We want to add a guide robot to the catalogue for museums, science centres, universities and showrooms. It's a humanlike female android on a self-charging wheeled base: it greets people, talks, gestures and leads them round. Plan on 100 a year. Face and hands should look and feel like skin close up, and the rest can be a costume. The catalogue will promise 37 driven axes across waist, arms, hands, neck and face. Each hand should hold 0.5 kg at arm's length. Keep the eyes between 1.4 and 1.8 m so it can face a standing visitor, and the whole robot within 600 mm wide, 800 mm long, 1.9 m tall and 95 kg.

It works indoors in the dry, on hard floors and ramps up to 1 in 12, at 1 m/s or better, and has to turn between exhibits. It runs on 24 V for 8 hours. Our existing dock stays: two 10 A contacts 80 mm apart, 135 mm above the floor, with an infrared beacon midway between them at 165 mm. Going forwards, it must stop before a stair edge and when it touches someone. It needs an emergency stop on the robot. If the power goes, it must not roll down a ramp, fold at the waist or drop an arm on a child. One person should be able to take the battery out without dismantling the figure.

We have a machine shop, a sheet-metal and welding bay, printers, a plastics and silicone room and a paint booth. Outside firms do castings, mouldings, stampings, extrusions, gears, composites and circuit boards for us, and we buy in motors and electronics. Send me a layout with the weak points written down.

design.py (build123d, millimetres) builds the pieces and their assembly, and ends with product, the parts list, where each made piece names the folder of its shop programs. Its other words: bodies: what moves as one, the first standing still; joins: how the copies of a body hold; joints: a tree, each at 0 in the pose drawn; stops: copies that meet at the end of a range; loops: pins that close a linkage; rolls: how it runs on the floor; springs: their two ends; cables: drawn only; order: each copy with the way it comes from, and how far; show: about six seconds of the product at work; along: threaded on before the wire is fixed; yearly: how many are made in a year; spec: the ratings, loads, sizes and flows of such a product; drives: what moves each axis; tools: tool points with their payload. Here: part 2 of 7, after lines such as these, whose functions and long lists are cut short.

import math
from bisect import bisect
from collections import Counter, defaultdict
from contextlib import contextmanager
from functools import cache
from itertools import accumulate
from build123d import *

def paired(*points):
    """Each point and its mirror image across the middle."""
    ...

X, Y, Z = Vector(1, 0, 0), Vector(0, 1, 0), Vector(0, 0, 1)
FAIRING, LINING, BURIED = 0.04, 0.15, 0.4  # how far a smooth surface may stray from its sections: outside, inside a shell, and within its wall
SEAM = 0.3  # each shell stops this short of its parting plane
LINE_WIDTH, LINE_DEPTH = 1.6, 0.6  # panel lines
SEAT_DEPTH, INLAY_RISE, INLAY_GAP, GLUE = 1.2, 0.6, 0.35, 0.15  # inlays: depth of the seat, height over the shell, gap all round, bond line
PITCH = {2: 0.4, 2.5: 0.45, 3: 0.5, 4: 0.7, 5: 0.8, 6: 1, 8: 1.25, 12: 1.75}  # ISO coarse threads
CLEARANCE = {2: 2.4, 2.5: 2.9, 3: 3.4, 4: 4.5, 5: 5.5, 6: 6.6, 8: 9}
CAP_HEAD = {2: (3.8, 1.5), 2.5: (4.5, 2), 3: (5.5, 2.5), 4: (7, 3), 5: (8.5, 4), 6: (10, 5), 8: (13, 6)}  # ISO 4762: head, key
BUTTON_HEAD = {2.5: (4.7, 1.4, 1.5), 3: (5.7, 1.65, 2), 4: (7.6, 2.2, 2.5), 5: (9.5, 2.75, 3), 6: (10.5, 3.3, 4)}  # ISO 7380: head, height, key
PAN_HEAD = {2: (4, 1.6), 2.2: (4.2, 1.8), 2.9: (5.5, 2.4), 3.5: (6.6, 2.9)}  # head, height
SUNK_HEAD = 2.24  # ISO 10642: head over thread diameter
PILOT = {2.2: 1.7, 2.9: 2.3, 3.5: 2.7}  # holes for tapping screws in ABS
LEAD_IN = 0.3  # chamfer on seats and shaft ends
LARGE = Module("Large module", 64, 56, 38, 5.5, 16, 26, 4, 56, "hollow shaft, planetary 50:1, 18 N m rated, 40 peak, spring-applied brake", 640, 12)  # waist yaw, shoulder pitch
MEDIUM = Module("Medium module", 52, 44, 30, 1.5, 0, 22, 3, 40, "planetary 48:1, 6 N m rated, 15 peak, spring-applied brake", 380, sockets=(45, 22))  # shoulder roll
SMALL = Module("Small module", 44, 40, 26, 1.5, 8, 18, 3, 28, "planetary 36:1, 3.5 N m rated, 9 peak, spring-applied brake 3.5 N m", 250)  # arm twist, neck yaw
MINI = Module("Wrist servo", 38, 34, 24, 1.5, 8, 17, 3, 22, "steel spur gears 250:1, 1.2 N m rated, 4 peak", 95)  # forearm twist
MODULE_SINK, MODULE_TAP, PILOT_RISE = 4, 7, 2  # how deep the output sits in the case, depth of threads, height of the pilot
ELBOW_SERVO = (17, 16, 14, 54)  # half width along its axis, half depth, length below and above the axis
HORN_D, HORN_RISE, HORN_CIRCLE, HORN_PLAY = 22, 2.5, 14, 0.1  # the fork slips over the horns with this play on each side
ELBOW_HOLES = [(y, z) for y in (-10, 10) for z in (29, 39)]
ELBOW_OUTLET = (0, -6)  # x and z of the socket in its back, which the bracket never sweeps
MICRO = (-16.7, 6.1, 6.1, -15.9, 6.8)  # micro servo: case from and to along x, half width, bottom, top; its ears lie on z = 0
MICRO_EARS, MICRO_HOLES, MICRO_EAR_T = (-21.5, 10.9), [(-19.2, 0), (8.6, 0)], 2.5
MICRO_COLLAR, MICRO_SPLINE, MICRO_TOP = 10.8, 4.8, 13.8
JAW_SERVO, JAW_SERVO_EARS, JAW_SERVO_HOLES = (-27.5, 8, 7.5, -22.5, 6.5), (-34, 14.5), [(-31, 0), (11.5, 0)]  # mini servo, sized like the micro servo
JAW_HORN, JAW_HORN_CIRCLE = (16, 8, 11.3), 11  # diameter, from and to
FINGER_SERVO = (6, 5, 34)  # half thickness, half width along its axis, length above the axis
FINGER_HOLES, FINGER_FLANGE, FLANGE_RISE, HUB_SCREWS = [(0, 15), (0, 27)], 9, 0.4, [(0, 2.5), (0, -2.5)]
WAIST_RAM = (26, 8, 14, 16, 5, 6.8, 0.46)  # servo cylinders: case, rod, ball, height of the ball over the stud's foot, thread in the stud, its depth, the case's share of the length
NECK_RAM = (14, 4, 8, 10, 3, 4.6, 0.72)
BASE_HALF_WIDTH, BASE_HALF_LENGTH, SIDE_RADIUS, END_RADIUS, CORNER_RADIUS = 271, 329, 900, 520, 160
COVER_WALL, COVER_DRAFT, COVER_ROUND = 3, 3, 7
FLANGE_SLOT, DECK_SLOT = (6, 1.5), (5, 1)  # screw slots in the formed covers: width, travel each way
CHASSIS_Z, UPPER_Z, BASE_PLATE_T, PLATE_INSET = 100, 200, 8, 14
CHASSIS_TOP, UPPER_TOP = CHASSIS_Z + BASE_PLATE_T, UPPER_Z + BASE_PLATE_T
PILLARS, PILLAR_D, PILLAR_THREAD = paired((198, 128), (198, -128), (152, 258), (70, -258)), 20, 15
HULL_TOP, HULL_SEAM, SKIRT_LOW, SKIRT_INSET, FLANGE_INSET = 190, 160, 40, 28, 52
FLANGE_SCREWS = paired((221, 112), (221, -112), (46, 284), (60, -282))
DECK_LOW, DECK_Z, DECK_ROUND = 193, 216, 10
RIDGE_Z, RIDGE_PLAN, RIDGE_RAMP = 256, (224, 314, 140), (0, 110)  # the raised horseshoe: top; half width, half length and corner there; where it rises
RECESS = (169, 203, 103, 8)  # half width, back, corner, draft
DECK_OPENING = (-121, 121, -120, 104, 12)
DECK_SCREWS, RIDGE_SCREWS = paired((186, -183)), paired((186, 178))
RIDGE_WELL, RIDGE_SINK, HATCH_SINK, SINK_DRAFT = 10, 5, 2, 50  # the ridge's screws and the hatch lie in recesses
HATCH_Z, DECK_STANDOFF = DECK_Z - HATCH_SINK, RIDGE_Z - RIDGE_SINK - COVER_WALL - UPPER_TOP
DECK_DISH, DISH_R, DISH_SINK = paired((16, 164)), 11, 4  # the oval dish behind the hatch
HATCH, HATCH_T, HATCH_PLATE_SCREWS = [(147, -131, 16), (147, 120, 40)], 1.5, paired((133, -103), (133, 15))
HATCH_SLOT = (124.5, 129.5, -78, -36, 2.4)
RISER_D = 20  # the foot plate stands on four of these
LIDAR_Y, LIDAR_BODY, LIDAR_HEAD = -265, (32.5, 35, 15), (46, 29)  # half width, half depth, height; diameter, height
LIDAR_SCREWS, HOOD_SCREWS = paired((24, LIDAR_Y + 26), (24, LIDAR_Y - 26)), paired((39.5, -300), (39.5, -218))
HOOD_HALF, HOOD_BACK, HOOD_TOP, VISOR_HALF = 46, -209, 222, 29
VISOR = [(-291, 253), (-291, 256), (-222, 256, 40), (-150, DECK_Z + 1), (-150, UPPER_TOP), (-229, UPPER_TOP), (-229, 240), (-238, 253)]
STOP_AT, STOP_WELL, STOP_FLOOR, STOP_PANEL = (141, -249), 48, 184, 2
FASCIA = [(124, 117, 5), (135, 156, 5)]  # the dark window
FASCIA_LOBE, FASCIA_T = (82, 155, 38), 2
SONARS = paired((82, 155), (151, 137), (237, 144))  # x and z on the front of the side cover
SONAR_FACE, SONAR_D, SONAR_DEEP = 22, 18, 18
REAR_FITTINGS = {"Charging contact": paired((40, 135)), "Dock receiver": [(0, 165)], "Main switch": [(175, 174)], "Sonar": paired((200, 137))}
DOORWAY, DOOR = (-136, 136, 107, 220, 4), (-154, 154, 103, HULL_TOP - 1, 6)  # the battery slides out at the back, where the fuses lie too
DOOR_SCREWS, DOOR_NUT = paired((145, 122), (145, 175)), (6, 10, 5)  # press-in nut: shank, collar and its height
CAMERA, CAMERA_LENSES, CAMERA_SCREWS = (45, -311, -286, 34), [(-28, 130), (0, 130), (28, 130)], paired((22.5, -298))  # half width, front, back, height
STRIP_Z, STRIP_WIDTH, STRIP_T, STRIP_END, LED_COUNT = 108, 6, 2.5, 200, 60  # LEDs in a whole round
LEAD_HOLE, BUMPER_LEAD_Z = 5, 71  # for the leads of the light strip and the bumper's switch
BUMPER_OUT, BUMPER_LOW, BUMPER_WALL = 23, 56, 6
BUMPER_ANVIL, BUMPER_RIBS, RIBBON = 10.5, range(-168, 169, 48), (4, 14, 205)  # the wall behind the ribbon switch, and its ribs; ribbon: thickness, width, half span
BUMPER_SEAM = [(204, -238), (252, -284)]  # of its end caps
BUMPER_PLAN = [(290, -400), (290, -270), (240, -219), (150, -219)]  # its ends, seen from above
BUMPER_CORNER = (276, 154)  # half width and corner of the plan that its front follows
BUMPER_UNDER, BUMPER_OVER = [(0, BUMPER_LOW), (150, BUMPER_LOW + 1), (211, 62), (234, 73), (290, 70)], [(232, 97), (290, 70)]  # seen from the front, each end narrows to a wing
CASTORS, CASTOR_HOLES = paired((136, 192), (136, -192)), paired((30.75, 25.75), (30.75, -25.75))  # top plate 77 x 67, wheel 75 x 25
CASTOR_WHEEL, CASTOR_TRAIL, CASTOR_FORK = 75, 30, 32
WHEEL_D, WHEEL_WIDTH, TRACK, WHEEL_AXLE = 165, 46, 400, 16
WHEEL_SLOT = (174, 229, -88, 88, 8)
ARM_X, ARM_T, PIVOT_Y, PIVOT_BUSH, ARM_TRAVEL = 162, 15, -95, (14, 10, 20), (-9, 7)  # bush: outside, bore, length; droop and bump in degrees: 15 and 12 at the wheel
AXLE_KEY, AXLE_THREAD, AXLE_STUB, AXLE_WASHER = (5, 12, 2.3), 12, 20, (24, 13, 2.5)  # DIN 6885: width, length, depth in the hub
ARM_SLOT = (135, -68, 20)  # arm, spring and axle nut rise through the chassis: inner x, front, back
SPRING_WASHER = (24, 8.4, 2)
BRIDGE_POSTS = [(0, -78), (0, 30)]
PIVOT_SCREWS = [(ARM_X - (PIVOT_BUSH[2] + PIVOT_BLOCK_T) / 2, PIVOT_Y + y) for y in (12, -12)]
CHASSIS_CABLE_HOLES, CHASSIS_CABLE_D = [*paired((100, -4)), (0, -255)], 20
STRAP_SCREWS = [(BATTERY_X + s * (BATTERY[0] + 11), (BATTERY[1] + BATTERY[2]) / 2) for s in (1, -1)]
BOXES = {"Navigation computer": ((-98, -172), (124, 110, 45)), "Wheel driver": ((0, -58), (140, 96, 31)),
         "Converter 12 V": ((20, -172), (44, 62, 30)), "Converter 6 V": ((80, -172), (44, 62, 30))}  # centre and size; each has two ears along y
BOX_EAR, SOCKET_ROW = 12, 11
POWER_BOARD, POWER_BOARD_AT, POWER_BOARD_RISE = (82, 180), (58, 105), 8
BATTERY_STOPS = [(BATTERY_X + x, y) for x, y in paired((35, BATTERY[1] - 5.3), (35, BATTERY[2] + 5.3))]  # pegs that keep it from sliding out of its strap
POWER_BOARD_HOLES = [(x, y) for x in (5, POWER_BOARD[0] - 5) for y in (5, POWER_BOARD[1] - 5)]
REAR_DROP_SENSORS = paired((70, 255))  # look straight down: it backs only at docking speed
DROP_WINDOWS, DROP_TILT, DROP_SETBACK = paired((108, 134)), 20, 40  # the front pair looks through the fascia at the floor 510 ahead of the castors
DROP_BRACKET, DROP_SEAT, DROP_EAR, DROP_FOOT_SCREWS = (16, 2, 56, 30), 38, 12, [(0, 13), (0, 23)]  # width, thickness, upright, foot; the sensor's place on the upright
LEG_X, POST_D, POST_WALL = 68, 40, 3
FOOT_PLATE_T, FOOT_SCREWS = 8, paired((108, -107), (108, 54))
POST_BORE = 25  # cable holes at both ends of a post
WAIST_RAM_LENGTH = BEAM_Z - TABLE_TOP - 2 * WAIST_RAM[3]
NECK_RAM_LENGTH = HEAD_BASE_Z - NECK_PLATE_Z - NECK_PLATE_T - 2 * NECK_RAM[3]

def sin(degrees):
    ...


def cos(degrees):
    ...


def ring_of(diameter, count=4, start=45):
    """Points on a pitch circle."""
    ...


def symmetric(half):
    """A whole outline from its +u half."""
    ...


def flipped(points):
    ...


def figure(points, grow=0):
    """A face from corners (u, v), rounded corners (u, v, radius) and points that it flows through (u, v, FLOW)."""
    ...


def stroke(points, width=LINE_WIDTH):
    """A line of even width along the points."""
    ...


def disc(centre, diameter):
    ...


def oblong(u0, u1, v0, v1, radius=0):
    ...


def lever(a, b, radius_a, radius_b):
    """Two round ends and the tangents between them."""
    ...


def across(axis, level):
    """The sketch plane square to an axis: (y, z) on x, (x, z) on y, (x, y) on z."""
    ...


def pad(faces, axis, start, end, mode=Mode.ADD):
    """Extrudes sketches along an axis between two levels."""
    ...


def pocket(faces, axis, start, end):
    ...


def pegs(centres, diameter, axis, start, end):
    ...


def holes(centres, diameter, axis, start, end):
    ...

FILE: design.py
def tapped(centres, thread, axis, mouth, end):
    """Blind threads from mouth to end, with the core hole running on for the tap."""
    holes(centres, thread, axis, mouth, end)
    holes(centres, round(thread - PITCH[thread], 1), axis, end, end + math.copysign(3 * PITCH[thread], end - mouth))


def countersunk(centres, thread, axis, mouth, end):
    holes(centres, CLEARANCE[thread], axis, mouth, end)
    inward, head = {"x": X, "y": Y, "z": Z}[axis] * math.copysign(1, end - mouth), SUNK_HEAD * thread / 2
    add([Solid.make_cone(head, 0.5, head - 0.5, Plane(across(axis, mouth).from_local_coords(c), z_dir=inward)) for c in centres], mode=Mode.SUBTRACT)


def seat_bore(centre, diameter, axis, mouth, end):
    """A reamed seat with a lead-in at its mouth."""
    holes([centre], diameter, axis, mouth, end)
    inward, r = {"x": X, "y": Y, "z": Z}[axis] * math.copysign(1, end - mouth), diameter / 2 + LEAD_IN
    add(Solid.make_cone(r, r - 1, 1, Plane(across(axis, mouth).from_local_coords(centre), z_dir=inward)), mode=Mode.SUBTRACT)


def turned(profile, mode=Mode.ADD):
    """Revolves a half section (radius, z) about z."""
    return revolve(Plane.XZ * figure(profile), Axis.Z, mode=mode)


def channel(inside, height, thickness, radius):
    """Section of a U bent from sheet: the web's outside lies on v = 0, the cheeks rise to height."""
    half, bend = inside / 2, radius + thickness
    return symmetric([(half + thickness, 0, bend), (half + thickness, height), (half, height), (half, thickness, radius)])


def other_hand(part):
    with BuildPart() as twin:
        add(part)
        mirror(twin.part, Plane.YZ, mode=Mode.REPLACE)
    return twin.part


# ---------------------------------------------------------------- sculpted surfaces
def flowing(rows):
    """A smooth function through rows (key, values...) that never overshoots them."""
    keys = [row[0] for row in rows]
    rates = [[(v - u) / (b[0] - a[0]) for u, v in zip(a[1:], b[1:])] for a, b in zip(rows, rows[1:])]
    slopes = [rates[0], *([2 * p * q / (p + q) if p * q > 0 else 0 for p, q in zip(a, b)] for a, b in zip(rates, rates[1:])), rates[-1]]

    @cache
    def values(key):
        k = min(max(bisect(keys, key) - 1, 0), len(rows) - 2)
        h = keys[k + 1] - keys[k]
        t = min(max((key - keys[k]) / h, -0.05), 1.05)
        return [(1 + 2 * t) * (1 - t) ** 2 * a + t * (1 - t) ** 2 * h * p + t * t * (3 - 2 * t) * b + t * t * (t - 1) * h * q
                for a, b, p, q in zip(rows[k][1:], rows[k + 1][1:], slopes[k], slopes[k + 1])]

    return values


def rim(rows):
    """Height of an edge by the angle round the body, alike on both sides: 0 in front, 90 at +x, 180 behind."""
    curve = flowing([(-rows[1][0], rows[1][1]), *rows, (360 - rows[-2][0], rows[-2][1])])
    return lambda angle: curve(abs((angle + 180) % 360 - 180))[0]


def bell(u, v=0):
    return math.exp(-u * u - v * v)


def ease(value, start, end):
    t = min(max((value - start) / (end - start), 0), 1)
    return t * t * (3 - 2 * t)


class Form:
    """A smooth upright body through rows (z, x0, x1, front y, back y, fullness, y of the widest line); relief(x, y, z, facing) gives a point's final y."""

    def __init__(self, rows, relief=None):
        rows = [(*row, 0)[:7] for row in rows]
        runs = [0, *accumulate(math.hypot(b[0] - a[0], max(abs(v - u) for u, v in zip(a[1:5], b[1:5]))) for a, b in zip(rows, rows[1:]))]
        self.row, self.relief, self.length = flowing([(run, *row) for run, row in zip(runs, rows)]), relief, runs[-1]
        self.heights = [self.row(self.length * k / 400)[0] for k in range(401)]

    def run_at(self, z):
        k = min(max(bisect(self.heights, z) - 1, 0), 399)
        return self.length * (k + (z - self.heights[k]) / (self.heights[k + 1] - self.heights[k])) / 400

    def point(self, angle, run):
        z, x0, x1, front, back, fullness, mid = self.row(run)
        s, c = sin(angle), cos(angle)
        r = (abs(s) ** fullness + abs(c) ** fullness) ** (-1 / fullness)
        x, y = (x0 + x1) / 2 + (x1 - x0) / 2 * r * s, mid + ((front if c > 0 else back) - mid) * r * abs(c)
        return x, self.relief(x, y, z, r * c) if self.relief else y, z

    def lifted(self, angle, run, lift):
        """The point moved off the surface by lift: a size, or a function of the angle and the point."""
        p = self.point(angle, run)
        lift = lift(angle, p) if callable(lift) else lift
        if not lift:
            return p
        u = [a - b for a, b in zip(self.point(angle + 0.5, run), self.point(angle - 0.5, run))]
        v = [a - b for a, b in zip(self.point(angle, run + 0.5), self.point(angle, run - 0.5))]
        normal = (u[1] * v[2] - u[2] * v[1], u[2] * v[0] - u[0] * v[2], u[0] * v[1] - u[1] * v[0])
        return tuple(a + lift * n / math.hypot(*normal) for a, n in zip(p, normal))

    def grid(self, low, high, lift, arc, cells):
        angles, shares = (c if isinstance(c, list) else [start + (end - start) * k / c for k in range(c + 1)] for c, (start, end) in zip(cells, (arc, (0, 1))))
        spans = [[self.run_at(edge(a) if callable(edge) else edge) for edge in (low, high)] for a in angles]
        return [[self.lifted(a, t0 + (t1 - t0) * share, lift) for a, (t0, t1) in zip(angles, spans)] for share in shares]

    def wall(self, low, high, outer, inner, arc=(-180, 180), cells=(48, 24), within=(FAIRING, FAIRING)):
        """A shell between two edges, from outer to inner off the surface."""
        return between(self.grid(low, high, outer, arc, cells), self.grid(low, high, inner, arc, cells), within)

    def core(self, low, high, lift, cells=(48, 12)):
        """The body up to the middle of its wall, where bosses and webs end."""
        return self.lump(low, high, lift, cells, BURIED)

    def lump(self, low, high, lift=0, cells=(48, 24), within=FAIRING):
        """The solid body between two heights."""
        grid = self.grid(low, high, lift, (-180, 180), cells)
        for k in (0, -1):
            level = sum(p[2] for p in grid[k]) / len(grid[k])
            grid[k] = [(x, y, level) for x, y, _ in grid[k]]
        side = surface(grid, within)
        return Solid(Shell([side, *(Face(Wire([edge])) for edge in side.edges() if (edge @ 0 - edge @ 1).length < 1e-4)]))


def surface(grid, within=FAIRING):
    return Face.make_surface_from_array_of_points(grid, tol=within, min_deg=3, max_deg=3)


def between(outer_grid, inner_grid, within):
    """The solid between two surfaces, closed by ruled rims."""
    outer, inner = surface(outer_grid, within[0]), surface(inner_grid, within[1])
    ring = math.dist(outer_grid[0][0], outer_grid[0][-1]) < 1e-4
    rims = [Face.make_surface_from_curves(a, b) for a, b in zip(outer.edges(), inner.edges()) if not ring or (a @ 0 - a @ 1).length < 1e-4]
    return Solid(Shell([outer, inner, *rims]))


class Cage:
    """A subdivision body: rings of control points, joined by quads, over which a smooth skin of bicubic patches is drawn."""

    def __init__(self):
        self.points, self.quads = [], []

    def ring(self, points):
        first = len(self.points)
        self.points += map(Vector, points)
        return list(range(first, len(self.points)))

    def bridge(self, *rings):
        self.quads += [(a[k - 1], b[k - 1], b[k], a[k]) for a, b in zip(rings, rings[1:]) for k in range(len(a))]

    def close(self, ring, tip):
        tip, = self.ring([tip])
        self.quads += [(ring[k - 2], tip, ring[k], ring[k - 1]) for k in range(0, len(ring), 2)]

    def branch(self, *rings):
        """Webs between rings that lie side by side; gives the ring round them all."""
        halves = [(ring[:len(ring) // 2], ring[len(ring) // 2:]) for ring in rings]
        for (back, palm), (next_back, next_palm) in zip(halves, halves[1:]):
            self.quads += [(back[-1], palm[0], next_back[0], next_back[1]), (palm[0], palm[1], next_palm[-1], next_back[0])]
        return [rings[0][0], *(k for back, _ in halves for k in back[1:]), halves[-1][1][0], *(k for _, palm in halves[::-1] for k in palm[1:])]

    def skin(self, points=None):
        """It ends one ring short of the cage's open end."""
        p, near = points or self.points, defaultdict(dict)
        corners = [quad[k:] + quad[:k] for quad in self.quads for k in range(4)]
        valence = Counter(corner[0] for corner in corners)
        for a, b, c, d in corners:
            near[a][b, d] = (p[a] * valence[a] + (p[b] + p[d]) * 2 + p[c]) / (valence[a] + 5)

        def pole(a, *toward):
            found = [point for ends, point in near[a].items() if set(toward) <= set(ends)]
            return sum(found, Vector()) / len(found)

        return [Face.make_bezier_surface([[pole(u, *out), pole(u, v, *out), pole(v, u, *on), pole(v, *on)] for u, v, out, on in ((a, d, [], []), (a, d, [b], [c]), (b, c, [a], [d]), (b, c, [], []))])
                for a, b, c, d in self.quads if min(valence[k] for k in (a, b, c, d)) > 2]

    def sunk(self, depth):
        """The control points, moved in square to the cage."""
        p, normals = self.points, defaultdict(Vector)
        for a, b, c, d in self.quads:
            for k in (a, b, c, d):
                normals[k] += (p[c] - p[a]).cross(p[d] - p[b]).normalized()
        return [point - normals[k].normalized() * depth for k, point in enumerate(p)]


def mouth_of(skin):
    """The open end of a skin."""
    uses = Counter(edge for face in Shell(skin).faces() for edge in face.edges())
    return Wire([edge for edge, count in uses.items() if count == 1])


def common(body, *tools):
    """The solids of a body that lie inside the tools."""
    found = [body.intersect(tool) for tool in tools]
    return [solid for hit in found if hit for shape in (hit if isinstance(hit, list) else [hit]) for solid in shape.solids()]


def prisms(faces, axis="y", start=-200, end=0):
    with BuildPart() as tool:
        pad(faces, axis, start, end)
    return tool.solids()


def hollows(layer, faces, axis="y", start=-200, end=0):
    """Outlines as deep as the layer reaches: panel lines and seats."""
    return common(layer, Compound(prisms(faces, axis, start, end)))


def carve(*outlines):
    add(hollows(*outlines), mode=Mode.SUBTRACT)


def groove(form, line, width=LINE_WIDTH, lift=lambda angle, p: 0):
    """The hollow of a panel line along points (angle, z), square to the surface."""
    runs = [0, *accumulate(math.dist(a, b) for a, b in zip(line, line[1:]))]
    course, steps = flowing([(run, *p) for run, p in zip(runs, line)]), round(runs[-1] / 2)

    def place(run, more):
        angle, z = course(run)
        return Vector(form.lifted(angle, form.run_at(z), lambda a, p: lift(a, p) + more))

    sections = []
    for run in (runs[-1] * k / steps for k in range(steps + 1)):
        top, floor = place(run, 1), place(run, -LINE_DEPTH)
        side = (place(run + 0.2, 0) - place(run - 0.2, 0)).cross(top - floor).normalized() * width / 2
        sections.append([top + side, floor + side, floor - side, top - side])
    rails = [Edge.make_spline(list(rail)) for rail in zip(*sections)]
    walls = [Face.make_surface_from_curves(a, b) for a, b in zip(rails, rails[1:] + rails[:1])]
    return Solid(Shell([*walls, *(Face(Wire.make_polygon(sections[k])) for k in (0, -1))]))


def punch(form, points, grow=0, reach=4):
    """An outline seen from the front, as a body whose sides pass squarely through the surface."""
    def ray(p):
        run, low, high = form.run_at(p.Y), -90, 90
        while high - low > 1e-7:
            angle = (low + high) / 2
            low, high = (angle, high) if form.point(angle, run)[0] < p.X else (low, angle)
        outer, inner = (Vector(form.lifted(angle, run, lift)) for lift in (reach, -reach))
        return Vector(outer.X, -200, outer.Z), outer, inner, Vector(inner.X, 0, inner.Z)

    sides = []
    for edge in figure(points, grow).edges():
        steps = 3 + round(edge.length / 4)
        sides.append([Edge.make_spline(list(rail)) for rail in zip(*(ray(edge @ (k / steps)) for k in range(steps + 1)))])
    walls = [Face.make_surface_from_curves(a, b) for rails in sides for a, b in zip(rails, rails[1:])]
    return Solid(Shell([*walls, *(Face(Wire([rails[k] for rails in sides])) for k in (0, -1))]))


def bosses(room, centres, diameter, axis, start, end):
    """Bosses that run from start until they meet the shell."""
    add(common(room, Compound(prisms([disc(c, diameter) for c in centres], axis, start, end))))


def inlay(layer, points, start=-200, end=0):
    with BuildPart() as part:
        add(layer)
        pad(figure(points, -INLAY_GAP), "y", start, end, Mode.INTERSECT)
    return part.part


def half(axis, sign, gap=SEAM):
    """Keeps what lies on one side of the parting plane."""
    pad(oblong(-400, 400, -700, 1800), axis, sign * gap, sign * 400, Mode.INTERSECT)


# ---------------------------------------------------------------- standard parts
def socket(key, top, depth):
    pocket(figure(ring_of(key / cos(30), 6, 0)), "z", top - depth, top)


def shank(d, length):
    return [(0, -length), (0.38 * d, -length), (d / 2, 0.12 * d - length), (d / 2, 0)]


@cache
def make_cap_screw(d, length):
    head, key = CAP_HEAD[d]
    with BuildPart() as screw:
        turned([*shank(d, length), (head / 2, 0), (head / 2, 0.9 * d), (head / 2 - 0.1 * d, d), (0, d)])
        socket(key, d, 0.55 * d)
    return screw.part


@cache
def make_button_screw(d, length):
    head, height, key = BUTTON_HEAD[d]
    with BuildPart() as screw:
        turned([*shank(d, length), (head / 2, 0), (head / 2, 0.25 * height), (0.3 * head, height), (0, height)])
        socket(key, height, 0.6 * height)
    return screw.part


@cache
def make_sunk_screw(d, length):
    head = SUNK_HEAD * d / 2
    with BuildPart() as screw:
        turned([*shank(d, length)[:3], (d / 2, d / 2 - head), (head, 0), (0, 0)])
        socket(BUTTON_HEAD[d][2], 0, 0.4 * d)
    return screw.part


@cache
def make_pan_screw(d, length):
    """ISO 7045, or with a point a tapping screw."""
    head, height = PAN_HEAD[d]
    tip = [(0, -length), (0.1 * d, -length), (d / 2, 0.8 * d - length), (d / 2, 0)] if d in PILOT else shank(d, length)
    with BuildPart() as screw:
        turned([*tip, (head / 2, 0), (head / 2, 0.55 * height), (0.34 * head, height), (0, height)])
        for size in ((0.5 * head, 0.12 * head), (0.12 * head, 0.5 * head)):
            with Locations((0, 0, height)):
                Box(*size, height, mode=Mode.SUBTRACT)
    return screw.part


@cache
def make_dowel(d, length):
    with BuildPart() as pin:
        turned([(0, 0), (0.42 * d, 0), (d / 2, 0.2 * d), (d / 2, length - 0.2 * d), (0.42 * d, length), (0, length)])
    return pin.part


def make_axle_washer():
    return make_tube(*AXLE_WASHER)


def make_seat_washer():
    return make_tube(*SPRING_WASHER)


@cache
def make_axle_nut():
    """ISO 7040 M12."""
    with BuildPart() as nut:
        pad(figure(ring_of(18 / cos(30), 6, 0)), "z", 0, 10.8)
        turned([(0, 10.8), (8.45, 10.8), (8.45, 13.2), (7.2, 14.4), (0, 14.4)])
        holes([(0, 0)], AXLE_THREAD, "z", 0, 14.4)
    return nut.part


def standoff(across_flats, length, thread):
    with BuildPart() as post:
        pad(figure(ring_of(across_flats / cos(30), 6, 0)), "z", 0, length)
        holes([(0, 0)], thread, "z", 0, length)
    return post.part


@cache
def grommet(hole, plate):
    """Snaps into a plate from above; the plate's top is z = 0."""
    r, catch = hole / 2, -plate - 0.2
    with BuildPart() as bush:
        turned([(r - 1, 1.2, 0.6), (r + 1.3, 1.2, 0.6), (r + 1.3, 0), (r - 0.05, 0), (r - 0.05, catch), (r + 0.35, catch), (r - 0.4, catch - 1.6), (r - 1, catch - 1.6)])
        pocket([oblong(-hole, hole, -0.5, 0.5).rotate(Axis.Z, angle) for angle in (0, 90)], "z", catch - 2, -0.5)
    return bush.part


@cache
def make_tube(outside, bore, length):
    """Spacers, bearing rings and the coil spring's envelope."""
    with BuildPart() as tube:
        turned([(bore / 2, 0), (outside / 2, 0), (outside / 2, length), (bore / 2, length)])
    return tube.part


# ---------------------------------------------------------------- bought drives
def module_socket(m, k):
    """The mouth of the keyed socket for supply and bus: 0 in, 1 out."""
    way = Y.rotate(Axis.Z, m.sockets[0] * (2 * k - 1))
    return Plane(way * m.d / 2 + Z * (m.sockets[1] - m.length), x_dir=Z, z_dir=way)


@cache
def module_case(m):
    r = m.d / 2
    with BuildPart() as case:
        turned([(0, 1 - m.length), (5, 1 - m.length), (5, -m.length), (r - 1, -m.length), (r, 1 - m.length), (r, -0.7 * m.length), (r - 0.6, -0.7 * m.length), (r - 0.6, 1 - 0.7 * m.length), (r, 1 - 0.7 * m.length),
                (r, -0.6), (r - 0.6, 0), (m.flange / 2 + 0.2, 0), (m.flange / 2 + 0.2, -MODULE_SINK - 3.2), (0, -MODULE_SINK - 3.2)])
        holes(ring_of(m.case_circle), 3, "z", *((0, -MODULE_TAP) if m is LARGE else (-m.length, MODULE_TAP - m.length)))
        extrude([module_socket(m, k) * oblong(-2.5, 2.5, -4.5, 4.5) for k in (0, 1)], -4, mode=Mode.SUBTRACT)
        if m.bore:
            holes([(0, 0)], m.bore, "z", -m.length, 0)
    return case.part


@cache
def module_output(m):
    with BuildPart() as output:
        pegs([(0, 0)], m.flange, "z", -MODULE_SINK - 3, m.rise)
        if m.pilot:
            turned([(0, m.rise), (m.pilot / 2 - 0.02, m.rise), (m.pilot / 2 - 0.02, m.rise + PILOT_RISE - 0.4), (m.pilot / 2 - 0.4, m.rise + PILOT_RISE), (0, m.rise + PILOT_RISE)])
        if m.bore:
            holes([(0, 0)], m.bore, "z", -m.length, m.rise + PILOT_RISE)
        holes(ring_of(m.circle, 4, 0), m.thread, "z", m.rise, m.rise - MODULE_TAP)
    return output.part


def make_large_module_case():
    return module_case(LARGE)


def make_large_module_output():
    return module_output(LARGE)


def make_medium_module_case():
    return module_case(MEDIUM)


def make_medium_module_output():
    return module_output(MEDIUM)


def make_small_module_case():
    return module_case(SMALL)


def make_small_module_output():
    return module_output(SMALL)


def make_wrist_servo_case():
    return module_case(MINI)


def make_wrist_servo_output():
    return module_output(MINI)


@cache
def make_elbow_servo_case():
    """Its axis is x."""
    width, depth, below, above = ELBOW_SERVO
    with BuildPart() as case:
        pad(oblong(-depth, depth, -below, above, 5), "x", -width, width)
        chamfer(case.faces().filter_by(Axis.X).edges(), 0.8)
        for x in (-6, 6):  # seams between gear lid, middle and back
            pocket(oblong(-20, 20, -20, 50) - oblong(0.5 - depth, depth - 0.5, 0.5 - below, above - 0.5, 4.5), "x", x - 0.3, x + 0.3)
        holes([(0, 0)], 8.4, "x", -width, width)
        pocket(oblong(-5, 5, -3, 3), "z", above - 4, above)  # keyed sockets for the bus, in and out
        pocket(Pos(ELBOW_OUTLET) * oblong(-4, 4, -3, 3), "y", depth - 4, depth)
        for s in (-1, 1):
            holes(ELBOW_HOLES, 3, "x", s * width, s * (width - MODULE_TAP))
            holes([(0, 0)], HORN_D + 0.4, "x", s * width, s * (width - 3.2))
    return case.part


@cache
def make_elbow_servo_output():
    """Horn and idler on one shaft."""
    width = ELBOW_SERVO[0]
    with BuildPart() as output:
        pegs([(0, 0)], 8, "x", -width, width)
        for s in (-1, 1):
            pegs([(0, 0)], HORN_D, "x", s * (width - 3), s * (width + HORN_RISE))
            chamfer(output.edges().sort_by(Axis((0, 0, 0), X * s))[-1], 0.8)
            holes(ring_of(HORN_CIRCLE), 2.5, "x", s * (width + HORN_RISE), s * (width - 2.5))
    return output.part


@cache
def make_micro_servo_case():
    start, end, width, bottom, top = MICRO
    with BuildPart() as case:
        pad(oblong(start, end, -width, width, 0.6), "z", bottom, top)
        pad(oblong(*MICRO_EARS, -width, width, 1), "z", 0, MICRO_EAR_T)
        holes(MICRO_HOLES, 2.1, "z", 0, MICRO_EAR_T)
        pad(lever((0, 0), (-6.6, 0), 5.8, 2.8), "z", top, MICRO_COLLAR)
        holes([(0, 0)], MICRO_SPLINE + 0.4, "z", MICRO_COLLAR - 2.1, MICRO_COLLAR)
    return case.part


@cache
def make_micro_servo_output():
    """The 21 teeth of the spline are left plain."""
    with BuildPart() as output:
        pegs([(0, 0)], MICRO_SPLINE, "z", MICRO_COLLAR - 2, MICRO_TOP)
        holes([(0, 0)], 2, "z", MICRO_TOP, MICRO_TOP - 4)
    return output.part


@cache
def make_finger_servo_case():
    """Its axis is y; the motor lies above it."""
    thick, width, above = FINGER_SERVO
    with BuildPart() as case:
        pad(figure([(-thick, -thick, thick), (thick, -thick, thick), (thick, above), (-thick, above)]), "y", -width, width)
        holes(FINGER_HOLES, 2, "x", -thick, thick)
        holes([(0, 0)], FINGER_FLANGE + 0.2, "y", width - 4.1, width)
    return case.part


@cache
def make_finger_servo_output():
    """A flange on two ball bearings."""
    inner, face = FINGER_SERVO[1] - 4, FINGER_SERVO[1] + FLANGE_RISE
    with BuildPart() as flange:
        pegs([(0, 0)], FINGER_FLANGE, "y", inner, face)
        holes(HUB_SCREWS, 2, "y", inner, face)
    return flange.part


def make_jaw_servo_case():
    start, end, width, bottom, top = JAW_SERVO
    with BuildPart() as case:
        pad(oblong(start, end, -width, width, 1), "z", bottom, top)
        pad(oblong(*JAW_SERVO_EARS, -width, width, 1.5), "z", 0, MICRO_EAR_T)
        holes(JAW_SERVO_HOLES, 3.2, "z", 0, MICRO_EAR_T)
        holes([(0, 0)], 6.2, "z", top - 4.1, top)
    return case.part


def make_jaw_servo_output():
    """The shaft with its aluminium horn."""
    d, low, top = JAW_HORN
    with BuildPart() as output:
        turned([(0, JAW_SERVO[4] - 4), (3, JAW_SERVO[4] - 4), (3, low), (d / 2, low), (d / 2, top - LEAD_IN), (d / 2 - LEAD_IN, top), (0, top)])
        holes(ring_of(JAW_HORN_CIRCLE), 2, "z", low, top)
    return output.part


@cache
def ball_stud(ram):
    """The ball lies at the origin, the foot below it."""
    ball, height, thread, depth = ram[2:6]
    with BuildPart() as stud:
        Sphere(ball / 2)
        turned([(0, 0), (0.19 * ball, 0), (0.19 * ball, -0.62 * ball), (0.42 * ball, 0.35 * height - height), (0.42 * ball, -height), (0, -height)])
        holes([(0, 0)], thread, "z", -height, depth - height)
    return stud.part


def ball_socket(ball, level, sign):
    turned([(0, level - sign * 0.17 * ball), (0.6 * ball, level - sign * 0.17 * ball), (0.66 * ball, level + sign * 0.3 * ball), (0.5 * ball, level + sign * ball), (0, level + sign * ball)])
    with Locations((0, 0, level)):
        Sphere(ball / 2 + 0.05, mode=Mode.SUBTRACT)


@cache
def ram_case(ram, length):
    """Motor, gear and screw in a tube, on the lower ball."""
    d, rod, ball, *_, reach = ram
    with BuildPart() as case:
        ball_socket(ball, 0, 1)
        turned([(0, ball), (d / 2 - 2, ball), (d / 2, ball + 2), (d / 2, 0.4 * length), (0.36 * d, 0.43 * length), (0.36 * d, reach * length), (rod / 2 + 0.05, reach * length),
                (rod / 2 + 0.05, (reach - 0.38) * length), (0, (reach - 0.38) * length)])
    return case.part


@cache
def ram_rod(ram, length):
    with BuildPart() as rod:
        ball_socket(ram[2], length, -1)
        pegs([(0, 0)], ram[1], "z", (ram[-1] - 0.24) * length, length - ram[2])
    return rod.part


def make_waist_ram_case():
    return ram_case(WAIST_RAM, WAIST_RAM_LENGTH)


def make_waist_ram_rod():
    return ram_rod(WAIST_RAM, WAIST_RAM_LENGTH)


def make_waist_ram_stud():
    return ball_stud(WAIST_RAM)


def make_neck_ram_case():
    return ram_case(NECK_RAM, NECK_RAM_LENGTH)


def make_neck_ram_rod():
    return ram_rod(NECK_RAM, NECK_RAM_LENGTH)


def make_neck_ram_stud():
    return ball_stud(NECK_RAM)


# ---------------------------------------------------------------- base
@cache
def plan(inset=0, half_width=BASE_HALF_WIDTH, half_length=BASE_HALF_LENGTH, corner=CORNER_RADIUS):
    """The base seen from above: four long arcs and four corners."""
    with BuildSketch() as outline:
        add(oblong(-400, 400, -400, 400))
        for s in (-1, 1):
            add(disc((s * (SIDE_RADIUS - half_width), 0), 2 * (SIDE_RADIUS - inset)).rotate(Axis((s * (SIDE_RADIUS - half_width), 0, 0), Z), 90), mode=Mode.INTERSECT)
            add(disc((0, s * (END_RADIUS - half_length)), 2 * (END_RADIUS - inset)), mode=Mode.INTERSECT)
        fillet(outline.vertices(), corner - inset)
    return outline.face()


def tub(inset, mouth, floor, radius=0):
    """A drafted body on the base's plan that narrows from its mouth to its floor."""
    with BuildPart() as body:
        extrude(Pos(0, 0, mouth) * Rot(0, 180 * (floor < mouth), 0) * plan(inset), abs(floor - mouth), taper=COVER_DRAFT)
        if radius:
            fillet(body.edges().group_by(Axis.Z)[-1 if floor > mouth else 0], radius)
    return body.part


def slot_ends(centres, travel):
    """The screw slots of a formed cover point at its middle, and so take up its shrinkage."""
    return [[tuple(Vector(c) + Vector(c).normalized() * s * travel)[:2] for s in (-1, 1)] for c in centres]


def screw_slots(centres, width, travel):
    return [lever(a, b, width / 2, width / 2) for a, b in slot_ends(centres, travel)]


def hull_inset(z):
    return (HULL_TOP - z) * math.tan(math.radians(COVER_DRAFT))


def on_hull(x, z, side=-1, proud=0):
    """The place on the side cover's front or back whose z points out of it."""
    edge = plan(hull_inset(z)).outer_wire()
    point = max((v for e in edge.edges() for v in e.find_intersection_points(Axis((x, -400, 0), Y))), key=lambda p: side * p.Y)
    along = edge.tangent_at(edge.param_at_point(point))
    out = along.cross(Z) * math.copysign(1, along.cross(Z).dot(point))
    out = out * cos(COVER_DRAFT) - Z * sin(COVER_DRAFT)
    return Plane(point + Z * z + out * proud, x_dir=along, z_dir=out)


def wheel_slots():
    x0, x1, front, back, r = WHEEL_SLOT
    inner, near, far = ARM_SLOT
    outline = [(x0, front, r), (x1, front, r), (x1, back, r), (x0, back, r), (x0, far, 4), (inner, far, r), (inner, near, r), (x0, near, 4)]
    return [figure(outline), figure(flipped(outline))]


def box_screws(name):
    (x, y), (_, depth, _) = BOXES[name]
    return [(x, y + s * (depth + BOX_EAR) / 2) for s in (-1, 1)]


def castor_screws():
    return [(x + u, y + v) for x, y in CASTORS for u, v in CASTOR_HOLES]


def board_screws():
    return [(POWER_BOARD_AT[0] + x, POWER_BOARD_AT[1] + y) for x, y in POWER_BOARD_HOLES]


def drop_sensor_screws():
    return [(x + s * DROP_EAR, y) for x, y in REAR_DROP_SENSORS for s in (-1, 1)]


def drop_bracket_place(window):
    """At the bracket's heel; -y points at its window in the side cover."""
    place = on_hull(*window)
    out = Vector(place.z_dir.X, place.z_dir.Y).normalized()
    return Plane(Vector(place.origin.X, place.origin.Y, CHASSIS_TOP) - out * DROP_SETBACK, x_dir=Z.cross(out), z_dir=Z).location


def drop_bracket_screws():
    return [tuple((drop_bracket_place(window) * Pos(c)).position)[:2] for window in DROP_WINDOWS for c in DROP_FOOT_SCREWS]


def make_chassis():
    low, top = CHASSIS_Z, CHASSIS_TOP
    with BuildPart() as plate:
        pad(plan(PLATE_INSET), "z", low, top)
        pocket(wheel_slots(), "z", low, top)
        holes(CHASSIS_CABLE_HOLES, CHASSIS_CABLE_D, "z", low, top)
        holes(castor_screws(), 8, "z", low, top)
        holes(paired(*((ARM_X, y) for _, y in BRIDGE_POSTS)), 6, "z", low, top)
        holes(FLANGE_SCREWS + STRAP_SCREWS + BATTERY_STOPS, 5, "z", low, top)
        holes([c for name in BOXES for c in box_screws(name)], 4, "z", low, top)
        holes(board_screws() + drop_sensor_screws() + drop_bracket_screws(), 3, "z", low, top)
        holes(paired(*PIVOT_SCREWS), CLEARANCE[6], "z", low, top)
        countersunk(PILLARS, 6, "z", low, top)
        countersunk(CAMERA_SCREWS, 3, "z", low, top)
    return plate.part


def make_chassis_grommet():
    return grommet(CHASSIS_CABLE_D, BASE_PLATE_T)


def make_post_grommet():
    return grommet(POST_BORE, BASE_PLATE_T)


def make_upper_plate():
    low, top = UPPER_Z, UPPER_TOP
    with BuildPart() as plate:
        pad(plan(PLATE_INSET), "z", low, top)
        holes(paired((LEG_X, 0)), POST_BORE, "z", low, top)
        holes([(0, LIDAR_Y)], 16, "z", low, top)
        holes([STOP_AT], STOP_WELL + 10, "z", low, top)
        holes(FOOT_SCREWS, 6, "z", low, top)
        holes(DECK_SCREWS + HATCH_PLATE_SCREWS, 4, "z", low, top)
        holes(RIDGE_SCREWS, CLEARANCE[4], "z", low, top)
        holes(LIDAR_SCREWS + HOOD_SCREWS, CLEARANCE[3], "z", low, top)
        countersunk(PILLARS, 6, "z", top, low)
    return plate.part


@cache
def make_pillar():
    length = UPPER_Z - CHASSIS_TOP
    with BuildPart() as pillar:
        pegs([(0, 0)], PILLAR_D, "z", 0, length)
        tapped([(0, 0)], 6, "z", 0, PILLAR_THREAD)
        tapped([(0, 0)], 6, "z", length, length - PILLAR_THREAD)
    return pillar.part


def hull_body(less=0):
    return tub(less, HULL_TOP, CHASSIS_Z - COVER_WALL + less, COVER_ROUND - less)


def skirt_body(less=0):
    return tub(SKIRT_INSET + less, SKIRT_LOW, CHASSIS_Z - COVER_WALL - less, COVER_ROUND - less)


def flange_opening():
    return (plan(FLANGE_INSET) + wheel_slots()).face()


def rear_holes(in_door):
    return [(on_hull(x, z, 1), SONAR_D) for places in REAR_FITTINGS.values() for x, z in places if (abs(x) < DOOR[1]) == in_door]


def hull_holes():
    """(place, diameter) of each hole in the side cover."""
    return ([(on_hull(x, z), SONAR_D) for x, z in SONARS] + [(on_hull(x, z), 16) for x, z in CAMERA_LENSES + DROP_WINDOWS] + [(on_hull(0, STRIP_Z), LEAD_HOLE)]
            + [(on_hull(x, z, 1), DOOR_NUT[0]) for x, z in DOOR_SCREWS] + rear_holes(False))


def bore_through(places):
    add([Solid.make_cylinder(d / 2, 16, place.offset(-8)) for place, d in places], mode=Mode.SUBTRACT)


def make_side_cover():
    with BuildPart() as cover:
        add(hull_body())
        add(hull_body(COVER_WALL), mode=Mode.SUBTRACT)
        pocket(flange_opening(), "z", SKIRT_LOW, HULL_TOP)
        pocket(screw_slots(FLANGE_SCREWS, *FLANGE_SLOT), "z", SKIRT_LOW, HULL_TOP)
        pocket(plan(-1) - plan(hull_inset(HULL_SEAM) + LINE_DEPTH), "z", HULL_SEAM - 1, HULL_SEAM + 1)
        pocket(oblong(*DOORWAY), "y", BASE_HALF_LENGTH - 34, 400)
        bore_through(hull_holes())
    return cover.part


def make_service_door():
    with BuildPart() as door:
        add(tub(-COVER_WALL, HULL_TOP, CHASSIS_Z))
        add(tub(0, HULL_TOP, CHASSIS_Z), mode=Mode.SUBTRACT)
        pad(oblong(*DOOR), "y", 0, 400, Mode.INTERSECT)
        bore_through([(on_hull(x, z, 1), CLEARANCE[4]) for x, z in DOOR_SCREWS] + rear_holes(True))
    return door.part


@cache
def make_door_nut():
    """Pressed in from inside; z = 0 is the face of its collar."""
    shank_d, collar, height = DOOR_NUT
    with BuildPart() as nut:
        turned([(2, -height), (collar / 2, -height), (collar / 2, 0), (shank_d / 2 + 0.02, 0), (shank_d / 2 + 0.02, 2.3), (shank_d / 2 - 0.3, 2.7), (2, 2.7)])
    return nut.part


def make_skirt():
    with BuildPart() as skirt:
        add(skirt_body())
        add(skirt_body(COVER_WALL), mode=Mode.SUBTRACT)
        pocket(flange_opening(), "z", SKIRT_LOW, HULL_TOP)
        pocket(screw_slots(FLANGE_SCREWS, *FLANGE_SLOT), "z", SKIRT_LOW, HULL_TOP)
        holes([(0, BUMPER_LEAD_Z)], LEAD_HOLE, "y", -400, 0)
    return skirt.part


def hatch_outline(grow=0):
    return figure(symmetric([(x + grow, y + math.copysign(grow, y), r + grow) for x, y, r in HATCH]))

@cache
def deck_body(less=0):
    """The deck with its raised horseshoe, all faces moved in by less."""
    (start, end), (half_width, back, radius, draft) = RIDGE_RAMP, RECESS
    level, top, rise = DECK_Z - less, RIDGE_Z - less, RIDGE_Z - DECK_Z
    low, toe = level - rise / 2, start - (end - start) / 4 + less / 6  # it is drawn on below the deck, so that its fillets run out
    foot = (BASE_HALF_WIDTH - 12, BASE_HALF_LENGTH - 12, CORNER_RADIUS - 12)
    sections = [[a + (a - b) / 2 for a, b in zip(foot, RIDGE_PLAN)], RIDGE_PLAN]
    with BuildPart() as ridge:
        loft([Pos(0, 0, z) * plan(0, width - 0.4 * less, length - less, corner - less) for z, (width, length, corner) in zip((low, top), sections)], ruled=True)
        pad(figure([(toe, low), (toe, level - rise / 4), (end + less / 6, top, 40 - less), (400, top), (400, low)]), "x", -400, 400, Mode.INTERSECT)
        extrude(Pos(0, 0, low) * oblong(-half_width - less, half_width + less, -400, back + less, radius + less), top - low, taper=-draft, mode=Mode.SUBTRACT)
        crests = [edge for edge in ridge.edges() if edge.bounding_box().min.Z > level - rise / 4 - 0.1 and edge.bounding_box().size.Y > 1]
        fillet(crests, COVER_ROUND - less)
        pocket(oblong(-400, 400, -400, 400), "z", low, level - 1)
    with BuildPart() as deck:
        add(tub(less, DECK_LOW, level, DECK_ROUND - less))
        add(ridge.part)
        wider = 0.58 * less
        recesses = [(hatch_outline(0.5 + wider), level, HATCH_SINK), (lever(*DECK_DISH, DISH_R + wider, DISH_R + wider), level, DISH_SINK),
                    *((disc(c, RIDGE_WELL + 2 * wider), top, RIDGE_SINK) for c in RIDGE_SCREWS)]
        for outline, mouth, depth in recesses:
            extrude(Pos(0, 0, mouth - depth) * outline, depth, taper=-SINK_DRAFT, mode=Mode.SUBTRACT)
    return deck.part


def hood_notch():
    gap = 0.5
    return figure(symmetric([(HOOD_HALF + gap, -400), (HOOD_HALF + gap, HOOD_BACK + gap, 3.5), (VISOR_HALF + gap, HOOD_BACK + gap), (VISOR_HALF + gap, VISOR[4][0] + gap, 3.5)]))


def make_deck():
    with BuildPart() as deck:
        add(deck_body())
        add(deck_body(COVER_WALL), mode=Mode.SUBTRACT)
        pocket([hood_notch(), oblong(*DECK_OPENING), disc(STOP_AT, STOP_WELL + 5.2)], "z", DECK_LOW, RIDGE_Z)
        pocket(screw_slots(DECK_SCREWS + RIDGE_SCREWS + HATCH_PLATE_SCREWS, *DECK_SLOT), "z", DECK_LOW, RIDGE_Z)
    return deck.part


@cache
def make_deck_standoff():
    return standoff(8, DECK_STANDOFF, 4)


def make_hatch():
    top, (x0, x1, *rest) = HATCH_Z + HATCH_T, HATCH_SLOT
    with BuildPart() as hatch:
        pad(hatch_outline(), "z", HATCH_Z, top)
        pocket([oblong(x0, x1, *rest), oblong(-x1, -x0, *rest)], "z", HATCH_Z, top)
        holes(FOOT_SCREWS, RISER_D + 1, "z", HATCH_Z, top)
        holes(paired((LEG_X, 0)), POST_BORE + 5, "z", HATCH_Z, top)
        holes(HATCH_PLATE_SCREWS, CLEARANCE[4], "z", HATCH_Z, top)
    return hatch.part


def make_lidar():
    (width, depth, height), (head, rise) = LIDAR_BODY, LIDAR_HEAD
    with BuildPart() as lidar:
        pad(oblong(-width, width, LIDAR_Y - depth, LIDAR_Y + depth, 6), "z", UPPER_TOP, UPPER_TOP + height)
        pegs([(0, LIDAR_Y)], head, "z", UPPER_TOP + height, UPPER_TOP + height + rise)
        fillet(lidar.edges().group_by(Axis.Z)[-1], 2)
        holes(LIDAR_SCREWS, 3, "z", UPPER_TOP, UPPER_TOP + 8)
    return lidar.part


def make_lidar_hood():
    width, depth, _ = LIDAR_BODY
    with BuildPart() as hood:
        pad(plan(-1), "z", HULL_TOP + 1, HOOD_TOP)
        pad(oblong(-HOOD_HALF, HOOD_HALF, -400, HOOD_BACK, 4), "z", HULL_TOP, HOOD_TOP, Mode.INTERSECT)
        fillet(hood.edges().group_by(Axis.Z)[-1], 3)
        pocket(plan(4), "z", HULL_TOP, UPPER_TOP)
        add(common(prisms(figure(VISOR), "x", -VISOR_HALF, VISOR_HALF)[0], *prisms(figure(symmetric([(VISOR_HALF, VISOR[0][0], 14), (VISOR_HALF, VISOR[4][0], 4)])), "z", UPPER_TOP, RIDGE_Z)))
        pocket(oblong(-width - 0.4, width + 0.4, LIDAR_Y - depth - 0.4, LIDAR_Y + depth + 0.4, 6), "z", UPPER_TOP, HOOD_TOP + 1.4)
        holes(HOOD_SCREWS, PILOT[2.9], "z", UPPER_TOP, UPPER_TOP + 10)
    return hood.part


def make_stop_well():
    r, floor = STOP_WELL / 2, STOP_FLOOR - STOP_PANEL
    with BuildPart() as well:
        turned([(11.15, floor), (r + 2.5, floor), (r + 2.5, DECK_Z), (r, DECK_Z), (r - 2, STOP_FLOOR), (11.15, STOP_FLOOR)])
    return well.part


def make_stop_button_body():
    with BuildPart() as body:
        turned([(0, -13), (11, -13), (11, 0), (14.75, 0), (14.75, 11, 1.2), (9.15, 11), (9.15, 5), (0, 5)])
    return body.part


def make_stop_button_head():
    with BuildPart() as head:
        turned([(0, 10.2), (9, 10.2), (9, 20), (15, 20, 1.5), (15, 39, 9.5), (0, 39)])
    return head.part


def make_stop_button_nut():
    with BuildPart() as nut:
        pad(disc((0, 0), 29) - disc((0, 0), 22), "z", -STOP_PANEL - 6, -STOP_PANEL)
        holes(ring_of(29, 12), 2.9, "z", -STOP_PANEL - 6, -STOP_PANEL)
    return nut.part


def make_stop_button_contacts():
    with BuildPart() as contacts:
        pad(oblong(-14.75, 14.75, -14.75, 14.75, 2), "z", -19, -13)
        pad([oblong(x - 4.85, x + 4.85, -19, 19) for x in (-5, 5)], "z", -47, -19)
    return contacts.part


def fascia_place():
    return on_hull(0, FASCIA_LOBE[1], proud=0.1)


def fascia_outline():
    """Seen square on, about the middle between its lobes."""
    x, level, d = FASCIA_LOBE
    return (figure(symmetric([(u, z - level, r) for u, z, r in FASCIA])) + [disc(c, d) for c in paired((x, 0))]).face()


def make_fascia():
    """Rolled about y; its back touches the origin."""
    radius = END_RADIUS - hull_inset(FASCIA_LOBE[1]) + 0.1
    with BuildPart() as window:
        pad(disc((0, -radius), 2 * (radius + FASCIA_T)) - disc((0, -radius), 2 * radius), "y", -60, 60)
        pad(fascia_outline(), "z", -60, 10, Mode.INTERSECT)
        lean = math.degrees(math.asin(FASCIA_LOBE[0] / radius))
        bore_through([(Plane((s * FASCIA_LOBE[0], 0, radius * (cos(lean) - 1)), z_dir=(s * sin(lean), 0, cos(lean))), SONAR_FACE + 1) for s in (-1, 1)])
    return window.part


@cache
def panel_fitting(dish):
    """Pushed into its hole from outside until two clips snap out behind the wall; z = 0 is the back of its flange."""
    r, catch = SONAR_D / 2 - 0.1, -COVER_WALL - 0.2
    with BuildPart() as fitting:
        turned([(0, -SONAR_DEEP), (r - 1, -SONAR_DEEP), (r, 3 - SONAR_DEEP), (r, 0), (SONAR_FACE / 2, 0), (SONAR_FACE / 2, 1.6, 0.8), (7.5, 1.6), (7, 1.6 - dish), (0, 1.6 - dish)])
        room, clip = [(r - 2, -1), (r, -1), (r, -13), (r - 2, -13)], [(r - 1, catch), (r + 0.7, catch), (r - 0.3, catch - 5), (r - 0.3, -14), (r - 1, -14)]
        pocket([figure(room), figure(flipped(room))], "x", -2.5, 2.5)
        pad([figure(clip), figure(flipped(clip))], "x", -2, 2)
    return fitting.part


def make_sonar():
    return panel_fitting(0.4)


def make_charging_contact():
    return panel_fitting(-2)


def make_dock_receiver():
    return panel_fitting(-1)


def make_main_switch():
    return panel_fitting(1)


def make_depth_camera():
    width, front, back, height = CAMERA
    with BuildPart() as camera:
        pad(oblong(-width, width, CHASSIS_TOP, CHASSIS_TOP + height, 6), "y", front, back)
        holes(CAMERA_LENSES, 10, "y", front, front + 1)
        holes(CAMERA_SCREWS, 3, "z", CHASSIS_TOP, CHASSIS_TOP + 6)
    return camera.part


def make_light_strip():
    top, inset = STRIP_Z + STRIP_WIDTH / 2, hull_inset(STRIP_Z + STRIP_WIDTH / 2) - 0.1
    with BuildPart() as strip:
        add(tub(inset - STRIP_T, top, top - STRIP_WIDTH))
        add(tub(inset, top, top - STRIP_WIDTH), mode=Mode.SUBTRACT)
        face = plan(inset - STRIP_T).outer_wire()
        with Locations([Plane(face @ (k / LED_COUNT) + Z * STRIP_Z, x_dir=face % (k / LED_COUNT), z_dir=Z) for k in range(LED_COUNT)]):
            Box(5, 1.2, 4)
        pocket(oblong(-400, 400, STRIP_END, 400), "z", 0, top)
    return strip.part


def under_bumper():
    return figure(symmetric([*BUMPER_UNDER, (BUMPER_UNDER[-1][0], 0)]))


def bumper_body(less=0):
    top, low, (half_width, corner) = CHASSIS_Z - COVER_WALL - 0.5 - less, BUMPER_LOW - 1, BUMPER_CORNER
    wing = [*((x, z - less) for x, z in BUMPER_OVER), (BUMPER_OVER[-1][0], HULL_TOP), (BUMPER_OVER[0][0], HULL_TOP)]
    with BuildPart() as body:
        extrude(Pos(0, 0, low) * plan(less - BUMPER_OUT, half_width, corner=corner), top - low, taper=COVER_DRAFT)
        fillet(body.edges().group_by(Axis.Z)[-1], 9 - less)
        pad(figure(symmetric(BUMPER_PLAN), -less), "z", low, top, Mode.INTERSECT)
        pocket([figure(wing), figure(flipped(wing))], "y", -400, 0)
        add(tub(SKIRT_INSET - 0.1, SKIRT_LOW, CHASSIS_Z), mode=Mode.SUBTRACT)
        if less:
            pocket(plan(SKIRT_INSET + 1 - less), "z", low, top)  # upright, so that the core draws
    return body.part


def make_bumper():
    """Its front wall hangs free, and squeezes the ribbon switch against a second wall, which ribs brace."""
    with BuildPart() as hollow:
        add(bumper_body(BUMPER_WALL))
        cells = plan(BUMPER_WALL - BUMPER_ANVIL) - [oblong(x - BUMPER_WALL / 2, x + BUMPER_WALL / 2, -400, 0) for x in BUMPER_RIBS]
        pocket((plan(-BUMPER_ANVIL) - cells).face(), "z", SKIRT_LOW, CHASSIS_Z)
    with BuildPart() as seams:
        pad([stroke(BUMPER_SEAM), stroke(flipped(BUMPER_SEAM))], "z", SKIRT_LOW, CHASSIS_Z)
        add(bumper_body(1), mode=Mode.SUBTRACT)
    with BuildPart() as bumper:
        add(bumper_body())
        add([hollow.part, seams.part], mode=Mode.SUBTRACT)
        pocket(under_bumper(), "y", -400, 0)
        pocket(oblong(-LEAD_HOLE / 2, LEAD_HOLE / 2, -BASE_HALF_LENGTH - BUMPER_ANVIL - 1, 0), "z", SKIRT_LOW, BUMPER_LEAD_Z + LEAD_HOLE / 2)
    return bumper.part


def make_bumper_switch():
    thick, width, span = RIBBON
    with BuildPart() as ribbon:
        pad(plan(-BUMPER_ANVIL - 0.1 - thick) - plan(-BUMPER_ANVIL - 0.1), "z", BUMPER_LEAD_Z - width / 2, BUMPER_LEAD_Z + width / 2)
        pad(oblong(-span, span, -400, 0), "z", BUMPER_LOW, CHASSIS_Z, Mode.INTERSECT)
    return ribbon.part


@cache
def make_castor_plate():
    """Its top lies on z = 0."""
    with BuildPart() as plate:
        pad(oblong(-38.5, 38.5, -33.5, 33.5, 6), "z", -2.5, 0)
        holes(CASTOR_HOLES, 8.2, "z", -2.5, 0)
        turned([(0, -2.5), (18, -2.5), (23, -6.5), (5, -6.5), (5, -14.2), (7.4, -14.2), (5, -16.6), (0, -16.6)])  # upper race and king pin
    return plate.part


@cache
def make_castor_fork():
    crown, axle, outside = -11.5, (CASTOR_TRAIL, CASTOR_WHEEL / 2 - CHASSIS_Z), CASTOR_FORK / 2 + 2.5
    with BuildPart() as fork:
        pad(figure([(x, crown - z, *r) for x, z, *r in channel(CASTOR_FORK, 70, 2.5, 3.5)]), "y", -30, 50)
        pad(figure([(-25, crown), (25, crown), (44, axle[1] - 10.5, 10), (20, axle[1] - 10.5, 10), (-25, crown - 9)]), "x", -30, 30, Mode.INTERSECT)
        turned([(0, crown), (25, crown), (23, crown + 4.5), (0, crown + 4.5)])
        holes([(0, 0)], 10.2, "z", -20, 0)
        pegs([axle], 8, "x", -outside, outside)
        for s in (-1, 1):
            pad(Pos(axle) * figure(ring_of(13 / cos(30), 6)), "x", s * outside, s * (outside + 3))
    return fork.part


@cache
def make_castor_wheel():
    """About its axle, which is z."""
    r, hub = CASTOR_WHEEL / 2, CASTOR_FORK / 2 - 0.2
    side = [(4.1, hub), (9, hub), (9, 5), (25, 5), (25, 12.5), (r, 12.5, 4)]
    with BuildPart() as wheel:
        turned(side + [(x, -z, *rest) for x, z, *rest in side[::-1]])
    return wheel.part


@cache
def make_hub_motor_stator():
    """About its axle, which is z and points inboard; the keyway lies at +y."""
    seat, r, stub = TRACK / 2 - ARM_X, WHEEL_AXLE / 2 - 0.02, AXLE_THREAD / 2
    shoulder, step_, end = seat - ARM_T / 2, seat + ARM_T / 2 - 0.5, seat + ARM_T / 2 + AXLE_STUB
    with BuildPart() as stator:
        turned([(0, -14), (60, -14), (60, 14), (11, 14), (11, shoulder), (r, shoulder), (r, step_ - 0.6), (r - 0.6, step_), (stub, step_), (stub, end - 1), (stub - 1, end), (0, end)])
        pocket(Pos(0, seat) * lever(*[(0, s * (AXLE_KEY[1] - AXLE_KEY[0]) / 2) for s in (-1, 1)], AXLE_KEY[0] / 2, AXLE_KEY[0] / 2), "y", WHEEL_AXLE / 2 - 3, WHEEL_AXLE)
    return stator.part


@cache
def make_axle_key():
    width, length, _ = AXLE_KEY
    with BuildPart() as key:
        with BuildSketch():
            SlotOverall(length, width)
        extrude(amount=width)
        chamfer(key.faces().sort_by(Axis.Z)[0].edges() + key.faces().sort_by(Axis.Z)[-1].edges(), LEAD_IN)
    return key.part


@cache
def make_hub_motor_wheel():
    r, side = WHEEL_D / 2, WHEEL_WIDTH / 2
    with BuildPart() as wheel:
        turned([(0, 3 - side), (62, 3 - side), (64, -side), (r, -side, 10), (r, side, 10), (64, side), (62, side - 3), (11.1, side - 3), (11.1, 14.2), (60.4, 14.2), (60.4, -14.2), (0, -14.2)])
    return wheel.part


def arm_keyway():
    width, _, depth = AXLE_KEY
    return oblong(0, WHEEL_AXLE / 2 + depth, (WHEEL_D - width) / 2, (WHEEL_D + width) / 2)
